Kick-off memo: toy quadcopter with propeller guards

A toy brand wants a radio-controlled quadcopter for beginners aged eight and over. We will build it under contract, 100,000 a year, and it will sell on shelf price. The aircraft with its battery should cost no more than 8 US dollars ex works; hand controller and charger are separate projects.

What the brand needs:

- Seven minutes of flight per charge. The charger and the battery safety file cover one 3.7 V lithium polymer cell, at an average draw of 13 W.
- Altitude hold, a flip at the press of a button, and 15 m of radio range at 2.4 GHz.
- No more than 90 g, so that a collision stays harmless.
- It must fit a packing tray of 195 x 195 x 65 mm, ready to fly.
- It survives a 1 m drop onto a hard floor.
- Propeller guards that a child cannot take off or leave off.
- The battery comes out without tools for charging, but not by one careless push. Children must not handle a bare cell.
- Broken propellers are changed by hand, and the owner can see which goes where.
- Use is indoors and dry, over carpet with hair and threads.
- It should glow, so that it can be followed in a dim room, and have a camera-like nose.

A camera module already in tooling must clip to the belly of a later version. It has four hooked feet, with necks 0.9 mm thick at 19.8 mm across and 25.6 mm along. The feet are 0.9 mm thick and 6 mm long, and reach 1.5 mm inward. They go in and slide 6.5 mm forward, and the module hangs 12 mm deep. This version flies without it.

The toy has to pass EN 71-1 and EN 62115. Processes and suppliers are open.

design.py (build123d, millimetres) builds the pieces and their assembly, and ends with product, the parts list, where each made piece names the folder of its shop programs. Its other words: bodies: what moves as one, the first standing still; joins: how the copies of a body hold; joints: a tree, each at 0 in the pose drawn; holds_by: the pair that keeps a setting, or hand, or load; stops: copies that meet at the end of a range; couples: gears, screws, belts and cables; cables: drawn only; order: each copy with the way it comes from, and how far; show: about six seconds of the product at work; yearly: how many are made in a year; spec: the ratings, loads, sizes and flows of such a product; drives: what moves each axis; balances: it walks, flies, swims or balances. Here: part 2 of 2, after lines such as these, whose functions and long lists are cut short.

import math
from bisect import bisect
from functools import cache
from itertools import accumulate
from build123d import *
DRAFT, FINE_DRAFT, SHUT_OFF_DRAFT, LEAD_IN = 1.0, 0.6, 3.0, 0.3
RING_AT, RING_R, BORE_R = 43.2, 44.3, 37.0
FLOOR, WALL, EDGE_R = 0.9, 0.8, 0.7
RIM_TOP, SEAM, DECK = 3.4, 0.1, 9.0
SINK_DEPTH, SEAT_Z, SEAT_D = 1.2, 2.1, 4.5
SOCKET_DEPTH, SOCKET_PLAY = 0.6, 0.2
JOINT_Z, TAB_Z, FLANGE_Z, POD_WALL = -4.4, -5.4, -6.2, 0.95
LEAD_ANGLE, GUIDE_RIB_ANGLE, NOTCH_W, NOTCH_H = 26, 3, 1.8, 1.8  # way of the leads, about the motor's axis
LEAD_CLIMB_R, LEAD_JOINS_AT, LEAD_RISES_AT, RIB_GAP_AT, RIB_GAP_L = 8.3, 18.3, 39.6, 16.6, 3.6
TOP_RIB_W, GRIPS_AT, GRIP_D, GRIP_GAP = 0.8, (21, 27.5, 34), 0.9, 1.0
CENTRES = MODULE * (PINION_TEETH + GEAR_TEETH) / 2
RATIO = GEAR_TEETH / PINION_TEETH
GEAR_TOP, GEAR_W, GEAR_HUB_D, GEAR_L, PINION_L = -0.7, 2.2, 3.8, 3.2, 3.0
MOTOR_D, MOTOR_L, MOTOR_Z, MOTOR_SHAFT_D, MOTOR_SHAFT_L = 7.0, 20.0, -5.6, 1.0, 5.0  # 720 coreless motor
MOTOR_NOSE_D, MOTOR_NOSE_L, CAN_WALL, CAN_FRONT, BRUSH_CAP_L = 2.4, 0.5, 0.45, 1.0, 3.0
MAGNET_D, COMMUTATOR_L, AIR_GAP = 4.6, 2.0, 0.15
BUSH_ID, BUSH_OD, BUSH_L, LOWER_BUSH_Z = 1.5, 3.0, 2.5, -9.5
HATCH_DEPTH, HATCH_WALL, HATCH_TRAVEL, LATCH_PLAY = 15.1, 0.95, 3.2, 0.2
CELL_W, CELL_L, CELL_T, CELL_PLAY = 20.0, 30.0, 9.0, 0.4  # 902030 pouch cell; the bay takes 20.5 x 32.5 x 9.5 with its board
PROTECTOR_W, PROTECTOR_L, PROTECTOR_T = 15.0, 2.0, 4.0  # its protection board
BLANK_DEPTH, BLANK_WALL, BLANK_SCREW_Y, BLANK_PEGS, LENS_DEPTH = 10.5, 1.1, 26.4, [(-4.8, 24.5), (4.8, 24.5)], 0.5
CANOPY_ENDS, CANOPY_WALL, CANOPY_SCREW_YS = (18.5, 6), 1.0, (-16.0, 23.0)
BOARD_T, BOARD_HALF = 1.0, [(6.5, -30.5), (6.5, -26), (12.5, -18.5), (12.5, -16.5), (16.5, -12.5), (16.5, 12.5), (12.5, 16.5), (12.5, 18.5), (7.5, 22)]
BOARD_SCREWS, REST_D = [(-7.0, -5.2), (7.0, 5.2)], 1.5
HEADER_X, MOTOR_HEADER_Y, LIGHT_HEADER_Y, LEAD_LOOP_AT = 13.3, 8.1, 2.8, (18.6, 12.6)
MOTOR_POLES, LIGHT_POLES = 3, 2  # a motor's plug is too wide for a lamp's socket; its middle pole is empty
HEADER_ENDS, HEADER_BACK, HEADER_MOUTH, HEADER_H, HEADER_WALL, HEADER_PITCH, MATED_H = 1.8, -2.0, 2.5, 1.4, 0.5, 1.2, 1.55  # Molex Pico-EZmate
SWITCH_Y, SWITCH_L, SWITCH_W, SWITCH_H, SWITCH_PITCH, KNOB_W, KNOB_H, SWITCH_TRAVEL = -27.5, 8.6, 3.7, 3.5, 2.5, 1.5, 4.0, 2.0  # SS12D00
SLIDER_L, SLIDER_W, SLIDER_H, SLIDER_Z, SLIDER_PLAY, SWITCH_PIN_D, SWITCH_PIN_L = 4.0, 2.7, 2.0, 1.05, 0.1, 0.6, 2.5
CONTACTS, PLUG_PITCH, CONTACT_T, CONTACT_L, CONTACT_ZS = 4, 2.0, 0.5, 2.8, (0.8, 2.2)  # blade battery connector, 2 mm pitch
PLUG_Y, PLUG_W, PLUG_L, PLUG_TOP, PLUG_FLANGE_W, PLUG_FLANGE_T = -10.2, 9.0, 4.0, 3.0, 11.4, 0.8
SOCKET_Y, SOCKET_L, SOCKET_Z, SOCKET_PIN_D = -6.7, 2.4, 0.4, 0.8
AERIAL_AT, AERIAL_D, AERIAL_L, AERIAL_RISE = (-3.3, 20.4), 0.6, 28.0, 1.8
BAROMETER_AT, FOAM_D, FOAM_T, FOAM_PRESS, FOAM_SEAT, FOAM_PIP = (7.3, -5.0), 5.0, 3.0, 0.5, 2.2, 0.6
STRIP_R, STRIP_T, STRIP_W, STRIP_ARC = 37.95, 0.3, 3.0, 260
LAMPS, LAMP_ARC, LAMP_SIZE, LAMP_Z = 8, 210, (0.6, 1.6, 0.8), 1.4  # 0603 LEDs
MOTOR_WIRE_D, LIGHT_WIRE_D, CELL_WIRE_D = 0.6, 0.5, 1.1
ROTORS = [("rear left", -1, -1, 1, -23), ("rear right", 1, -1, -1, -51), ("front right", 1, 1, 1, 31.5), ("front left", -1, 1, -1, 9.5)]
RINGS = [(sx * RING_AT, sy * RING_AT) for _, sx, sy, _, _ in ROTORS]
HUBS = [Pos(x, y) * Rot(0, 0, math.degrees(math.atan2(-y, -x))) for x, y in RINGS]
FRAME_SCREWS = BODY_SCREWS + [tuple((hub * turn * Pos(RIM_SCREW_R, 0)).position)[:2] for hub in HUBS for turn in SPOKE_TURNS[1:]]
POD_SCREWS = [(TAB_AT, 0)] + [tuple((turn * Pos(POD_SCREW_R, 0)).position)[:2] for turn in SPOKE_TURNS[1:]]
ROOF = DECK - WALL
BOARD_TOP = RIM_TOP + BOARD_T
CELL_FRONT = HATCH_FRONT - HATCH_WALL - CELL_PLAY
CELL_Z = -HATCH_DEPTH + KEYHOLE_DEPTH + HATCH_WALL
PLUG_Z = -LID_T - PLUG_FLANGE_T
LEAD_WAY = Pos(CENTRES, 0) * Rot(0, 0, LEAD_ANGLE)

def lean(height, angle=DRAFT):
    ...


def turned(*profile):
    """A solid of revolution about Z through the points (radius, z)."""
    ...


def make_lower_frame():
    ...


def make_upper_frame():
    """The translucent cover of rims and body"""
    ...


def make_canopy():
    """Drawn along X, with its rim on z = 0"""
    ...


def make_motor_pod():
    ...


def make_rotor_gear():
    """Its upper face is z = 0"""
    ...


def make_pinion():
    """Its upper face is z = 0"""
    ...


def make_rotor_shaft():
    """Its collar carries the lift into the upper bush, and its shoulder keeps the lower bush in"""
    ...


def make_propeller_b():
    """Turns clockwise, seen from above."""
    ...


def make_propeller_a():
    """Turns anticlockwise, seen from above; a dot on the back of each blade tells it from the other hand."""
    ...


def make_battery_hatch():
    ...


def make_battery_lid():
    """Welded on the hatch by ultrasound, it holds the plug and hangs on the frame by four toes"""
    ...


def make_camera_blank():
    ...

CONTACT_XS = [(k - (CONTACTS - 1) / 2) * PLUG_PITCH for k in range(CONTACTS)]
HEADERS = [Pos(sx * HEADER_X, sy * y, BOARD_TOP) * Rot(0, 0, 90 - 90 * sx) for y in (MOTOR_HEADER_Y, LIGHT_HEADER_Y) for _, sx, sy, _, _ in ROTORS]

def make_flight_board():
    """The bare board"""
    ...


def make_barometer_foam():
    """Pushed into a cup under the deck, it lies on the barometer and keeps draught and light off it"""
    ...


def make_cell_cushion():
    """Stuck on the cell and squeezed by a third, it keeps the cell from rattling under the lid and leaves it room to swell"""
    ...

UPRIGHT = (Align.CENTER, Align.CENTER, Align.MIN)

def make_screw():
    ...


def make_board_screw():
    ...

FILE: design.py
def make_bush():
    with BuildPart() as bush:
        Cylinder(BUSH_OD / 2, BUSH_L, align=UPRIGHT)
        Hole(BUSH_ID / 2)
        chamfer(bush.edges().filter_by(GeomType.CIRCLE), 0.12)
    return bush.part


def make_motor_can():
    """Steel can, fixed magnet and brush cap; the front face is z = 0"""
    r, bore, nose, magnet = MOTOR_D / 2, MOTOR_SHAFT_D / 2 + 0.02, MOTOR_NOSE_D / 2, MAGNET_D / 2
    thrust, cap = CAN_FRONT - MOTOR_L, BRUSH_CAP_L - MOTOR_L
    with BuildPart() as can:
        add(turned((bore, MOTOR_NOSE_L), (nose, MOTOR_NOSE_L), (nose, 0), (r - LEAD_IN, 0), (r, -LEAD_IN), (r, LEAD_IN - MOTOR_L), (r - LEAD_IN, -MOTOR_L), (0, -MOTOR_L), (0, thrust), (bore, thrust)))
        add(turned((magnet, -CAN_FRONT), (r - CAN_WALL, -CAN_FRONT), (r - CAN_WALL, cap), (bore, cap), (bore, cap + COMMUTATOR_L), (magnet, cap + COMMUTATOR_L)), mode=Mode.SUBTRACT)
    return can.part


def make_motor_armature():
    """Shaft and hollow coil"""
    r, outer, inner, play = MOTOR_SHAFT_D / 2, MOTOR_D / 2 - CAN_WALL - AIR_GAP, MAGNET_D / 2 + AIR_GAP, 0.1
    top, end, rim = MOTOR_SHAFT_L, CAN_FRONT - MOTOR_L + play, -CAN_FRONT - 0.5
    back, front = BRUSH_CAP_L - MOTOR_L + play, BRUSH_CAP_L + COMMUTATOR_L - MOTOR_L - play
    with BuildPart() as armature:
        add(turned((0, top), (r - play, top), (r, top - play), (r, end), (0, end)))
        add(turned((0, back), (outer, back), (outer, rim), (inner, rim), (inner, front), (0, front)))
    return armature.part


def make_cell():
    with BuildPart() as cell:
        Box(CELL_W, CELL_L, CELL_T, align=UPRIGHT)
        fillet(cell.edges().filter_by(Axis.Y), 1)
        with Locations((0, -(CELL_L + PROTECTOR_L) / 2)):
            Box(PROTECTOR_W, PROTECTOR_L, PROTECTOR_T, align=UPRIGHT)
    return cell.part


def make_battery_socket():
    """Hangs under the board, with two blades for each pole pointing aft"""
    low, high = CONTACT_ZS
    with BuildPart() as socket:
        with Locations((0, 0, SOCKET_Z)):
            Box(PLUG_W, SOCKET_L, RIM_TOP - SOCKET_Z, align=UPRIGHT)
        with Locations(*[(x, -(SOCKET_L + CONTACT_L) / 2, low) for x in CONTACT_XS]):
            Box(CONTACT_T, CONTACT_L, high - low, align=UPRIGHT)
        with Locations(*[(x, 0, RIM_TOP) for x in CONTACT_XS]):
            Cylinder(SOCKET_PIN_D / 2, BOARD_T + 0.8, align=UPRIGHT)
    return socket.part


def make_battery_plug():
    """Stands in the battery's lid on its flange; sprung contacts, sunk in funnelled slots, wipe the blades as the battery slides home"""
    (low, high), grip, mouth = CONTACT_ZS, CONTACT_T / 2 - 0.01, PLUG_L / 2
    with BuildPart() as plug:
        with Locations((0, 0, PLUG_Z)):
            Box(PLUG_W, PLUG_L, PLUG_TOP - PLUG_Z, align=UPRIGHT)
        with Locations((0, -PLUG_FLANGE_T / 2, PLUG_Z)):
            Box(PLUG_FLANGE_W, PLUG_L + PLUG_FLANGE_T, PLUG_FLANGE_T, align=UPRIGHT)
        with BuildSketch(Plane.XY.offset(low - LEAD_IN)), Locations(*[(x, 0) for x in CONTACT_XS]):
            Polygon((-grip, mouth - CONTACT_L - LEAD_IN), (grip, mouth - CONTACT_L - LEAD_IN), (grip, mouth - 0.6), (grip + 0.4, mouth), (-grip - 0.4, mouth), (-grip, mouth - 0.6), align=None)
        extrude(amount=high - low + 2 * LEAD_IN, mode=Mode.SUBTRACT)
    return plug.part


def lead_plug_plan(poles, more):
    """Two cut corners at its back key it."""
    with BuildSketch() as plan:
        with Locations(((HEADER_BACK + HEADER_MOUTH) / 2, 0)):
            Rectangle(HEADER_MOUTH - HEADER_BACK - 2 * (HEADER_WALL - more), HEADER_ENDS + poles * HEADER_PITCH - 2 * (HEADER_WALL - more))
        chamfer(plan.vertices().group_by(Axis.X)[0], 0.6)
    return plan.sketch


def lead_socket(poles):
    """Takes its plug from above; the leads leave along +X"""
    with BuildPart() as socket:
        with Locations(((HEADER_BACK + HEADER_MOUTH) / 2, 0)):
            Box(HEADER_MOUTH - HEADER_BACK, HEADER_ENDS + poles * HEADER_PITCH, HEADER_H, align=UPRIGHT)
        extrude(Pos(0, 0, LEAD_IN) * lead_plug_plan(poles, -0.01), amount=HEADER_H, mode=Mode.SUBTRACT)
        with Locations((HEADER_MOUTH, 0, LEAD_IN)):
            Box(4 * HEADER_WALL, poles * HEADER_PITCH, HEADER_H, align=UPRIGHT, mode=Mode.SUBTRACT)
    return socket.part


def lead_plug(poles):
    with BuildPart() as plug:
        extrude(Pos(0, 0, LEAD_IN) * lead_plug_plan(poles, 0), amount=MATED_H - LEAD_IN)
    return plug.part


def make_switch_body():
    with BuildPart() as switch:
        Box(SWITCH_L, SWITCH_W, SWITCH_H, align=UPRIGHT)
        with Locations((0, 0, SLIDER_Z - SLIDER_PLAY / 2)):
            Box(SLIDER_L + SWITCH_TRAVEL, SLIDER_W + SLIDER_PLAY, SLIDER_H + SLIDER_PLAY, align=UPRIGHT, mode=Mode.SUBTRACT)
            Box(KNOB_W + SWITCH_TRAVEL + 2 * SLIDER_PLAY, KNOB_W + 2 * SLIDER_PLAY, SWITCH_H, align=UPRIGHT, mode=Mode.SUBTRACT)
        with Locations((0, 0, -SWITCH_PIN_L)), GridLocations(SWITCH_PITCH, 0, 3, 1):
            Cylinder(SWITCH_PIN_D / 2, SWITCH_PIN_L, align=UPRIGHT)
    return switch.part


def make_switch_slider():
    with BuildPart() as slider:
        with Locations((0, 0, SLIDER_Z)):
            Box(SLIDER_L, SLIDER_W, SLIDER_H, align=UPRIGHT)
            Box(KNOB_W, KNOB_W, SWITCH_H + KNOB_H - SLIDER_Z, align=UPRIGHT)
    return slider.part


def make_aerial():
    with BuildPart() as aerial:
        with BuildLine(Plane.YZ):
            FilletPolyline((0, -BOARD_T - 0.5), (0, AERIAL_RISE), (AERIAL_L, AERIAL_RISE), radius=1.2)
        with BuildSketch(Plane.XY.offset(-BOARD_T - 0.5)):
            Circle(AERIAL_D / 2)
        sweep()
    return aerial.part


def make_led_strip():
    """As it lies on edge round the inner wall of a rim, with its lamps facing out"""
    with BuildPart() as strip:
        with BuildSketch(Plane.XZ.rotated((0, 0, 180 - STRIP_ARC / 2))), Locations((STRIP_R, 0)):
            Rectangle(STRIP_T, STRIP_W, align=Align.MIN)
        revolve(revolution_arc=STRIP_ARC)
        with Locations((0, 0, LAMP_Z)), PolarLocations(STRIP_R + STRIP_T + 0.2, LAMPS, 180 - LAMP_ARC / 2, LAMP_ARC, endpoint=True):
            Box(*LAMP_SIZE, align=UPRIGHT)
    return strip.part


POSE = Pos(0, 0, RING_AT + RING_R) * Rot(-90, 0, 0)
FLIP = Rot(180, 0, 0)
DRIVES = [POSE * h for h in HUBS]
MOTORS = [d * Pos(CENTRES, 0, MOTOR_Z) for d in DRIVES]
PROPELLERS = [POSE * Pos(*ring) * Rot(0, 0, rotor[4]) for ring, rotor in zip(RINGS, ROTORS)]

if __name__ == "__main__":
    screw, bush, can, armature, strip = make_screw(), make_bush(), make_motor_can(), make_motor_armature(), make_led_strip()
    assembly = Compound(children=[
        POSE * make_lower_frame(),  # Lower frame-1
        POSE * make_upper_frame(),  # Upper frame-1
        POSE * Pos(0, 0, DECK) * Rot(0, 0, 90) * make_canopy(),  # Canopy-1
        POSE * make_battery_hatch(),  # Battery hatch-1
        POSE * make_battery_lid(),  # Battery lid-1
        POSE * make_camera_blank(),  # Camera blank-1
        *[d * make_motor_pod() for d in DRIVES],  # Motor pod
        *[m * can for m in MOTORS[::2]],  # Motor A can
        *[m * can for m in MOTORS[1::2]],  # Motor B can
        *[m * armature for m in MOTORS[::2]],  # Motor A armature
        *[m * armature for m in MOTORS[1::2]],  # Motor B armature
        *[d * Pos(CENTRES, 0, GEAR_TOP) * make_pinion() for d in DRIVES],  # Pinion
        *[d * Pos(0, 0, GEAR_TOP) * make_rotor_gear() for d in DRIVES],  # Rotor gear
        *[d * make_rotor_shaft() for d in DRIVES],  # Rotor shaft
        *[d * Pos(0, 0, z) * bush for z in (LOWER_BUSH_Z, 0) for d in DRIVES],  # Bush
        *[p * make_propeller_a() for p in PROPELLERS[::2]],  # Propeller A
        *[p * make_propeller_b() for p in PROPELLERS[1::2]],  # Propeller B
        *[d * Pos(0, 0, FLOOR) * strip for d in DRIVES],  # LED strip
        POSE * Pos(0, 0, RIM_TOP) * make_flight_board(),  # Flight board-1
        POSE * Pos(*BAROMETER_AT, ROOF - FOAM_PIP - FOAM_T) * make_barometer_foam(),  # Barometer foam-1
        POSE * Pos(*AERIAL_AT, BOARD_TOP) * make_aerial(),  # Aerial-1
        POSE * Pos(0, SWITCH_Y, BOARD_TOP) * make_switch_body(),  # Switch body-1
        POSE * Pos(-SWITCH_TRAVEL / 2, SWITCH_Y, BOARD_TOP) * make_switch_slider(),  # Switch slider-1
        *[POSE * h * lead_socket(MOTOR_POLES) for h in HEADERS[:4]],  # Motor socket
        *[POSE * h * lead_socket(LIGHT_POLES) for h in HEADERS[4:]],  # Lamp socket
        *[POSE * h * lead_plug(MOTOR_POLES) for h in HEADERS[:4]],  # Motor plug
        *[POSE * h * lead_plug(LIGHT_POLES) for h in HEADERS[4:]],  # Lamp plug
        POSE * Pos(0, SOCKET_Y) * make_battery_socket(),  # Battery socket-1
        POSE * Pos(0, PLUG_Y) * make_battery_plug(),  # Battery plug-1
        POSE * Pos(0, CELL_FRONT - CELL_L / 2, CELL_Z) * make_cell(),  # Battery-1
        POSE * Pos(0, CELL_FRONT - CELL_L / 2, CELL_Z + CELL_T) * make_cell_cushion(),  # Cell cushion-1
        *[POSE * Pos(x, y, SINK_DEPTH) * FLIP * screw for x, y in FRAME_SCREWS],  # Screw
        *[d * Pos(x, y, TAB_Z) * FLIP * screw for d in DRIVES for x, y in POD_SCREWS],  # Screw
        *[POSE * Pos(0, y, ROOF - SOCKET_DEPTH) * FLIP * screw for y in CANOPY_SCREW_YS],  # Screw
        POSE * Pos(0, BLANK_SCREW_Y, FLOOR) * screw,  # Screw
        *[POSE * Pos(x, y, BOARD_TOP) * make_board_screw() for x, y in BOARD_SCREWS],  # Board screw
    ])


def point(place, x=0, y=0, z=0):
    return [round(v, 3) for v in (place * Pos(x, y, z)).position]


def way(place, x, y, z):
    return [round(v, 4) for v in ((place * Pos(x, y, z)).position - place.position).normalized()]


def cable(d, colour, *corners):
    """Straight runs between corners in aircraft coordinates, with a bend of over three diameters' radius at each."""
    corners = [Vector(c) for c in corners]
    runs = [(b - a).normalized() for a, b in zip(corners, corners[1:])]
    stations = [(corners[0], runs[0])]
    for corner, before, after in zip(corners[1:], runs, runs[1:]):
        back = lean(BEND * d, before.get_angle(after) / 2)
        stations += [(corner - before * back, before), (corner + after * back, after)]
    stations.append((corners[-1], runs[-1]))
    kept = stations[:1] + [b for a, b in zip(stations, stations[1:]) if (b[0] - a[0]).length > d / 2]
    return {"d": d, "finish": f"{colour} plastic", "through": [["frame", point(POSE, *at), way(POSE, *heading)] for at, heading in kept]}


def motor_lead(k, side, colour):
    """A loop under the motor, up its groove, out of the notch, round the inner arm's edge into the channel, and in a slack loop to its plug."""
    (_, sx, sy, _, _), d = ROTORS[k], MOTOR_WIRE_D
    apart, bend, lying, over = side * (d / 2 + 0.02), BEND * d, FLOOR + d / 2 + 0.1, FLOOR + 1.1
    groove, end, notch, high = (MOTOR_D + d) / 2 + 0.02, MOTOR_Z - MOTOR_L, JOINT_Z + NOTCH_H / 2 - 0.2, BOARD_TOP + 1.3
    in_pod = [(groove - 2 * bend, end), (groove - 2 * bend, end - bend), (groove, end - bend), (groove, notch), (LEAD_CLIMB_R, notch)]
    outer = -apart * sx * sy  # this lead's offset toward the outside of the loop
    in_hub = [LEAD_WAY * Pos(r, apart, z) for r, z in in_pod] + [LEAD_WAY * Pos(LEAD_CLIMB_R + 0.9 * apart, 0.45 * apart, over)]
    in_hub += [Pos(LEAD_JOINS_AT + apart / 3, apart, over - 0.3), Pos(GRIPS_AT[0], apart, lying), Pos(LEAD_RISES_AT, apart, lying), Pos(LEAD_RISES_AT - outer, 0, high)]
    (x, y), row = LEAD_LOOP_AT, MOTOR_HEADER_Y - math.copysign(HEADER_PITCH, outer)
    in_body = [(x + outer, y + outer / 2, high), (x + outer, row, LEAD_Z), (LEAD_X, row, LEAD_Z)]
    return cable(d, colour, *[(HUBS[k] * p).position for p in in_hub], *[(sx * x, sy * y, z) for x, y, z in in_body])


def light_lead(k, n, colour):
    """From the end of an LED strip along the side web to its plug."""
    _, sx, sy, _, _ = ROTORS[k]
    turn, r = math.radians(STRIP_ARC / 2 - 135), STRIP_R + STRIP_T / 2
    x, y, z = RING_AT - r * math.sin(turn), RING_AT - r * math.cos(turn), FLOOR + 1.6 + n * 0.8
    row = LIGHT_HEADER_Y + sx * sy * (n - 0.5) * HEADER_PITCH
    corners = [(x, y, z), (x - 3 * math.cos(turn), y + 3 * math.sin(turn), z), (RING_AT - 6, row + 1, z), (RING_AT - 13, row + 2.5, z + 1), (RING_AT - 19, row, LEAD_Z), (LEAD_X, row, LEAD_Z)]
    return cable(LIGHT_WIRE_D, colour, *[(sx * x, sy * y, z) for x, y, z in corners])


def cell_lead(side, colour):
    """Inside the battery, from the cell's protection board up to the plug."""
    x, y, z = side * PLUG_PITCH, CELL_FRONT - CELL_L - PROTECTOR_L / 2, CELL_Z + PROTECTOR_T
    return cable(CELL_WIRE_D, colour, (2 * x, y, z), (2 * x, y, z + 1.5), (x, y, PLUG_Z - 1.5), (x, y, PLUG_Z))


def screws(first, count):
    return [f"Screw-{first + k}" for k in range(count)]


def put(copies, direction, travel):
    return {"put": copies, "from": direction, "travel": travel}


def moulded(folder, material, finish):
    return {"folder": folder, "material": material, "finish": finish}


UP, DOWN, AFT, RIGHT = way(POSE, 0, 0, 1), way(POSE, 0, 0, -1), way(POSE, 0, -1, 0), way(POSE, 1, 0, 0)
WHITE = "#ecebf5 plastic"
BEND, LEAD_X, LEAD_Z = 3.1, HEADER_X + HEADER_MOUTH - HEADER_WALL, BOARD_TOP + (MATED_H + LEAD_IN) / 2
LEAD_COLOURS = {1: ("red", "blue"), -1: ("white", "black")}
MOTOR_COPIES = [(f"Motor {hand} can-{n}", f"Motor {hand} armature-{n}", f"Propeller {hand}-{n}") for n in (1, 2) for hand in "AB"]
MOTOR_NAMES = {hand: f"coreless brushed motor 720, 7 x 20 mm, 3.7 V, 52000 rpm, 1.6 A, {sense}, with knurled shaft and leads" for hand, sense in (("A", "clockwise"), ("B", "anticlockwise"))}
SWITCH_NAME, PLUG_NAME = "slide switch SS12D00 G4, 0.3 A, with detent", "blade battery {}, 2 mm pitch, 2 poles of 2 contacts, 10 A"
HEADER_NAME = "Molex Pico-EZmate {}, {} poles, 1.2 mm pitch, keyed, 2.5 A"
RATED_RPM = 17000
FIRST_POD_SCREW = len(FRAME_SCREWS) + 1
FIRST_CANOPY_SCREW = FIRST_POD_SCREW + len(HUBS) * len(POD_SCREWS)
BLANK_SCREW = FIRST_CANOPY_SCREW + len(CANOPY_SCREW_YS)
LEAD_SOCKETS, LEAD_PLUGS = ([f"{load} {half}-{k + 1}" for load in ("Motor", "Lamp") for k in range(len(HUBS))] for half in ("socket", "plug"))
DRIVE_NAMES = [(k + 1, ROTORS[k][0], *MOTOR_COPIES[k]) for k in range(len(ROTORS))]

product = {
    "name": "Toy RC quadcopter with propeller guards",
    "yearly": 100000,
    "pieces": {
        "Lower frame": moulded("lower_frame", "PP", WHITE),
        "Upper frame": moulded("upper_frame", "PP", WHITE),  # milky, so that the lamps shine through
        "Canopy": moulded("canopy", "ABS", WHITE),
        "Battery hatch": moulded("battery_hatch", "ABS", WHITE),
        "Battery lid": moulded("battery_lid", "ABS", WHITE),
        "Camera blank": moulded("camera_blank", "ABS", WHITE),
        "Motor pod": moulded("motor_pod", "ABS", WHITE),
        "Pinion": moulded("pinion", "acetal (POM)", "white plastic"),
        "Rotor gear": moulded("rotor_gear", "PA6", "#e6dfc8 plastic"),
        "Propeller A": moulded("propeller_a", "PP", "#16151b plastic"),
        "Propeller B": moulded("propeller_b", "PP", "#16151b plastic"),
        "Rotor shaft": {"folder": "rotor_shaft", "material": "stainless steel 420", "finish": "steel"},
        "Flight board": {"folder": "flight_board", "material": "FR4", "finish": "green plastic"},
        "Barometer foam": {"folder": "barometer_foam", "material": "foam", "finish": "black foam"},
        "Cell cushion": {"folder": "cell_cushion", "material": "foam", "finish": "black foam"},
        **{f"Motor {hand} can": {"bought": name, "material": "steel", "finish": "steel", "grams": 3.0} for hand, name in MOTOR_NAMES.items()},
        **{f"Motor {hand} armature": {"bought": name, "material": "steel", "finish": "copper", "grams": 0.5} for hand, name in MOTOR_NAMES.items()},
        "Bush": {"bought": "oiled sintered bronze bush 1.5 x 3 x 2.5", "material": "sintered bronze", "finish": "bronze", "grams": 0.09},
        "LED strip": {"bought": "flexible LED strip 3 x 173 mm, 8 lamps with resistors, 3.7 V 0.15 W", "material": "PET", "finish": "white plastic", "grams": 0.4},
        "Aerial": {"bought": "wire aerial 2.4 GHz, 31 mm", "material": "copper", "finish": "copper", "grams": 0.06},
        "Switch body": {"bought": SWITCH_NAME, "material": "steel", "finish": "steel", "grams": 0.25},
        "Switch slider": {"bought": SWITCH_NAME, "material": "PA6", "finish": "black plastic", "grams": 0.05},
        "Motor socket": {"bought": HEADER_NAME.format("socket 78171-0003", MOTOR_POLES), "material": "PA6", "finish": "black plastic", "grams": 0.05},
        "Lamp socket": {"bought": HEADER_NAME.format("socket 78171-0002", LIGHT_POLES), "material": "PA6", "finish": "black plastic", "grams": 0.04},
        "Motor plug": {"bought": HEADER_NAME.format("plug 78172-0003", MOTOR_POLES), "material": "PA6", "finish": "white plastic", "grams": 0.04},
        "Lamp plug": {"bought": HEADER_NAME.format("plug 78172-0002", LIGHT_POLES), "material": "PA6", "finish": "white plastic", "grams": 0.03},
        "Battery socket": {"bought": PLUG_NAME.format("socket"), "material": "PA6", "finish": "black plastic", "grams": 0.25},
        "Battery plug": {"bought": PLUG_NAME.format("plug"), "material": "PA6", "finish": "black plastic", "grams": 0.3},
        "Battery": {"bought": "LiPo pouch cell 902030, 3.7 V 0.5 Ah (1.85 Wh), 25C, with leads and a 10 A protection board with thermistor", "finish": "#3a3438 plastic", "grams": 13},
        "Screw": {"bought": "TAPPING 1.4x5", "finish": "blackened steel"},
        "Board screw": {"bought": "TAPPING 1.4x4", "finish": "blackened steel"},
    },
    "bodies": {
        "frame": ["Lower frame-1"],
        **{f"{name} rotor": [f"Rotor shaft-{n}", f"Rotor gear-{n}", propeller] for n, name, _, _, propeller in DRIVE_NAMES},
        **{f"{name} armature": [armature, f"Pinion-{n}"] for n, name, _, armature, _ in DRIVE_NAMES},
        "slider": ["Switch slider-1"],
    },
    "joins": [
        # The seats of pinion, gear and propeller are knurled, and are drawn plain
        *[join for n, _, can, armature, propeller in DRIVE_NAMES for join in (
            [can, f"Motor pod-{n}", "press"], [f"Bush-{n}", f"Motor pod-{n}", "press"], [f"Bush-{n + 4}", "Lower frame-1", "press"],
            [f"Pinion-{n}", armature, "press"], [f"Rotor gear-{n}", f"Rotor shaft-{n}", "press"], [propeller, f"Rotor shaft-{n}", "press"])],
        ["Battery hatch-1", "Lower frame-1", "snap"],  # the lid's toes carry it; with both tongues pinched it slides aft and lifts off
        ["Battery lid-1", "Battery hatch-1", "weld"],  # ultrasonic
        *[[plug, socket, "press"] for plug, socket in zip(LEAD_PLUGS, LEAD_SOCKETS)],
        ["Barometer foam-1", "Upper frame-1", "press"],
        ["Cell cushion-1", "Battery-1", "glue"],
        *[[copy, "Flight board-1", "solder"] for copy in ("Battery socket-1", "Switch body-1", "Aerial-1", *LEAD_SOCKETS)],
    ],
    "joints": [
        *[{"name": f"{name} rotor", "type": "hinge", "on": "frame", "moves": f"{name} rotor", "at": point(DRIVES[n - 1]), "axis": way(POSE, 0, 0, ROTORS[n - 1][3])} for n, name, *_ in DRIVE_NAMES],
        *[{"name": f"{name} motor", "type": "hinge", "on": "frame", "moves": f"{name} armature", "at": point(MOTORS[n - 1]), "axis": way(POSE, 0, 0, ROTORS[n - 1][3])} for n, name, *_ in DRIVE_NAMES],
        {"name": "power switch", "type": "slide", "on": "frame", "moves": "slider", "at": point(POSE, 0, SWITCH_Y, BOARD_TOP + 2), "axis": RIGHT, "range": [0, SWITCH_TRAVEL], "holds_by": ["Switch slider-1", "Switch body-1"]},
    ],
    "stops": [{"joint": "power switch", "at": end, "between": ["Switch slider-1", "Switch body-1"]} for end in (0, SWITCH_TRAVEL)],
    "couples": [{"follows": f"{name} motor", "drive": f"{name} rotor", "ratio": -RATIO, "between": [f"Pinion-{n}", f"Rotor gear-{n}"]} for n, name, *_ in DRIVE_NAMES],
    # Motor: 0.68 mN m an ampere, 0.75 ohm. Through 27:13 at 90%, on 3.7 V: 1.8 mN m at 1.5 A and 17,000 rpm, 6 mN m at stall.
    # With its propeller: hover at 12,600 rpm and 1.1 A. At full throttle the four lift 130 g on a full cell (15,500 rpm, 1.65 A) and 109 g at 3.7 V,
    # of which the spokes take back about 7%.
    "drives": [{"joint": f"{name} rotor", "by": [can, armature], "rated": 0.0018, "peak": 0.006, "speed": RATED_RPM * 6, "brake": False} for _, name, can, armature, _ in DRIVE_NAMES],
    "balances": True,  # it flies
    # Rail VBAT: the cell, 3.7 V, 3.5 A in hover, 6.8 A at full throttle and 8.2 A with all four motors at their limit, by the 10 A blade plug to J1. It passes no switch.
    #   Each motor, 1.6 A: low-side MOSFET Q1 to Q4 with a flyback diode and a 20 milliohm shunt, two leads and a plug in J3, J5, J7 or J9.
    #   The controller reads each shunt every millisecond and holds its motor to 2 A (40 mV, 55 counts), so stall (4.9 A, 6 mN m) is only a pulse; 0.3 s at that limit stops all four.
    #   Each LED strip, 40 mA: MOSFET Q5, two leads and a plug in J4, J6, J8 or J10.
    #   J3 to J10 have VBAT on pin 1 (red or white lead) and the switched return on the last pin (blue or black): pin 3 for motors, whose pin 2 is empty, and pin 2 for lamps.
    #   The motor's hand sets the sense of its corner.
    # Rail +3V0: regulator U5, fed through the slide switch SW1, 3.0 V, 40 mA. With the switch off, all gates are pulled low.
    #   Controller U1; receiver U2 on SPI, with the aerial at J2; gyro and accelerometer U3 and barometer U4 on I2C, all on the board.
    # The motors have no brakes or encoders; the stop button is on the hand controller.
    "cables": [
        *[motor_lead(k, side, colour) for k, (_, _, _, sense, _) in enumerate(ROTORS) for side, colour in zip((-1, 1), LEAD_COLOURS[sense])],
        *[light_lead(k, n, colour) for k in range(len(ROTORS)) for n, colour in enumerate(("red", "black"))],
        *[cell_lead(side, colour) for side, colour in ((-1, "red"), (1, "black"))],
    ],
    "order": [
        {"put": ["Lower frame-1"]},
        put([f"Bush-{n + 4}" for n, *_ in DRIVE_NAMES], DOWN, 10),
        # Each motor's leads go down the cup's groove with it, and are bent out over the pod's tab, where the frame's notch closes on them
        *[step for n, _, can, armature, _ in DRIVE_NAMES for step in (
            {"group": f"motor {n}", "steps": [{"put": [can, armature]}, put([f"Pinion-{n}"], UP, 8)]},
            {"group": f"spindle {n}", "steps": [{"put": [f"Rotor shaft-{n}"]}, put([f"Rotor gear-{n}"], DOWN, 12)]},
            {"group": f"pod {n}", "steps": [{"put": [f"Motor pod-{n}"]}, put([f"Bush-{n}"], UP, 12), put([f"@motor {n}"], UP, 26), put([f"@spindle {n}"], UP, 14)]},
            put([f"@pod {n}"], DOWN, 18))],
        put(screws(FIRST_POD_SCREW, len(HUBS) * len(POD_SCREWS)), DOWN, 30),
        put(["Camera blank-1"], DOWN, 10),
        put(screws(BLANK_SCREW, 1), UP, 10),
        put([f"LED strip-{n}" for n, *_ in DRIVE_NAMES], UP, 10),
        {"group": "board", "steps": [{"put": ["Flight board-1"]}, put(LEAD_SOCKETS, UP, 8), put(["Switch body-1", "Switch slider-1"], UP, 8), put(["Battery socket-1"], DOWN, 8), put(["Aerial-1"], UP, 8)]},
        put(["@board"], UP, 15),
        put([f"Board screw-{k + 1}" for k in range(len(BOARD_SCREWS))], UP, 12),
        # The plugs come crimped on the leads of motors and strips; they are pressed in from above, and the leads then laid in their channels
        put(LEAD_PLUGS, UP, 4),
        {"group": "top", "steps": [{"put": ["Upper frame-1"]}, put(["Barometer foam-1"], DOWN, 10), put(["Canopy-1"], UP, 10), put(screws(FIRST_CANOPY_SCREW, len(CANOPY_SCREW_YS)), DOWN, 12)]},
        put(["@top"], UP, 15),
        put(screws(1, len(FRAME_SCREWS)), DOWN, 35),
        put([propeller for *_, propeller in DRIVE_NAMES], UP, 25),
        # The cell comes with the plug on its leads, and both go into the hatch together
        {"group": "hatch", "steps": [{"put": ["Battery hatch-1"]}, put(["Battery-1", "Battery plug-1"], UP, 18), put(["Cell cushion-1"], UP, 10), put(["Battery lid-1"], UP, 10)]},
        {"put": ["@hatch"], "path": [[v * HATCH_TRAVEL for v in AFT], [v * 35 for v in DOWN]]},
    ],
    "show": [
        {"move": {"power switch": SWITCH_TRAVEL}, "seconds": 0.5},
        {"light": True, "seconds": 0.5},
        {"move": {f"{name} rotor": 360 for name, *_ in ROTORS}, "seconds": 1.2, "steady": True},
        {"move": {f"{name} rotor": 1800 for name, *_ in ROTORS}, "seconds": 2.2, "steady": True},
        {"move": {f"{name} rotor": 2880 + 360 * sense for name, _, _, sense, _ in ROTORS}, "seconds": 1.8, "steady": True},
    ],
    "spec": {"size": [175, 55, 175], "grams": 78, "volts": 3.7, "watts": 13, "run_hours": 7 / 60, "use": "toy", "drop_mm": 1000},
}
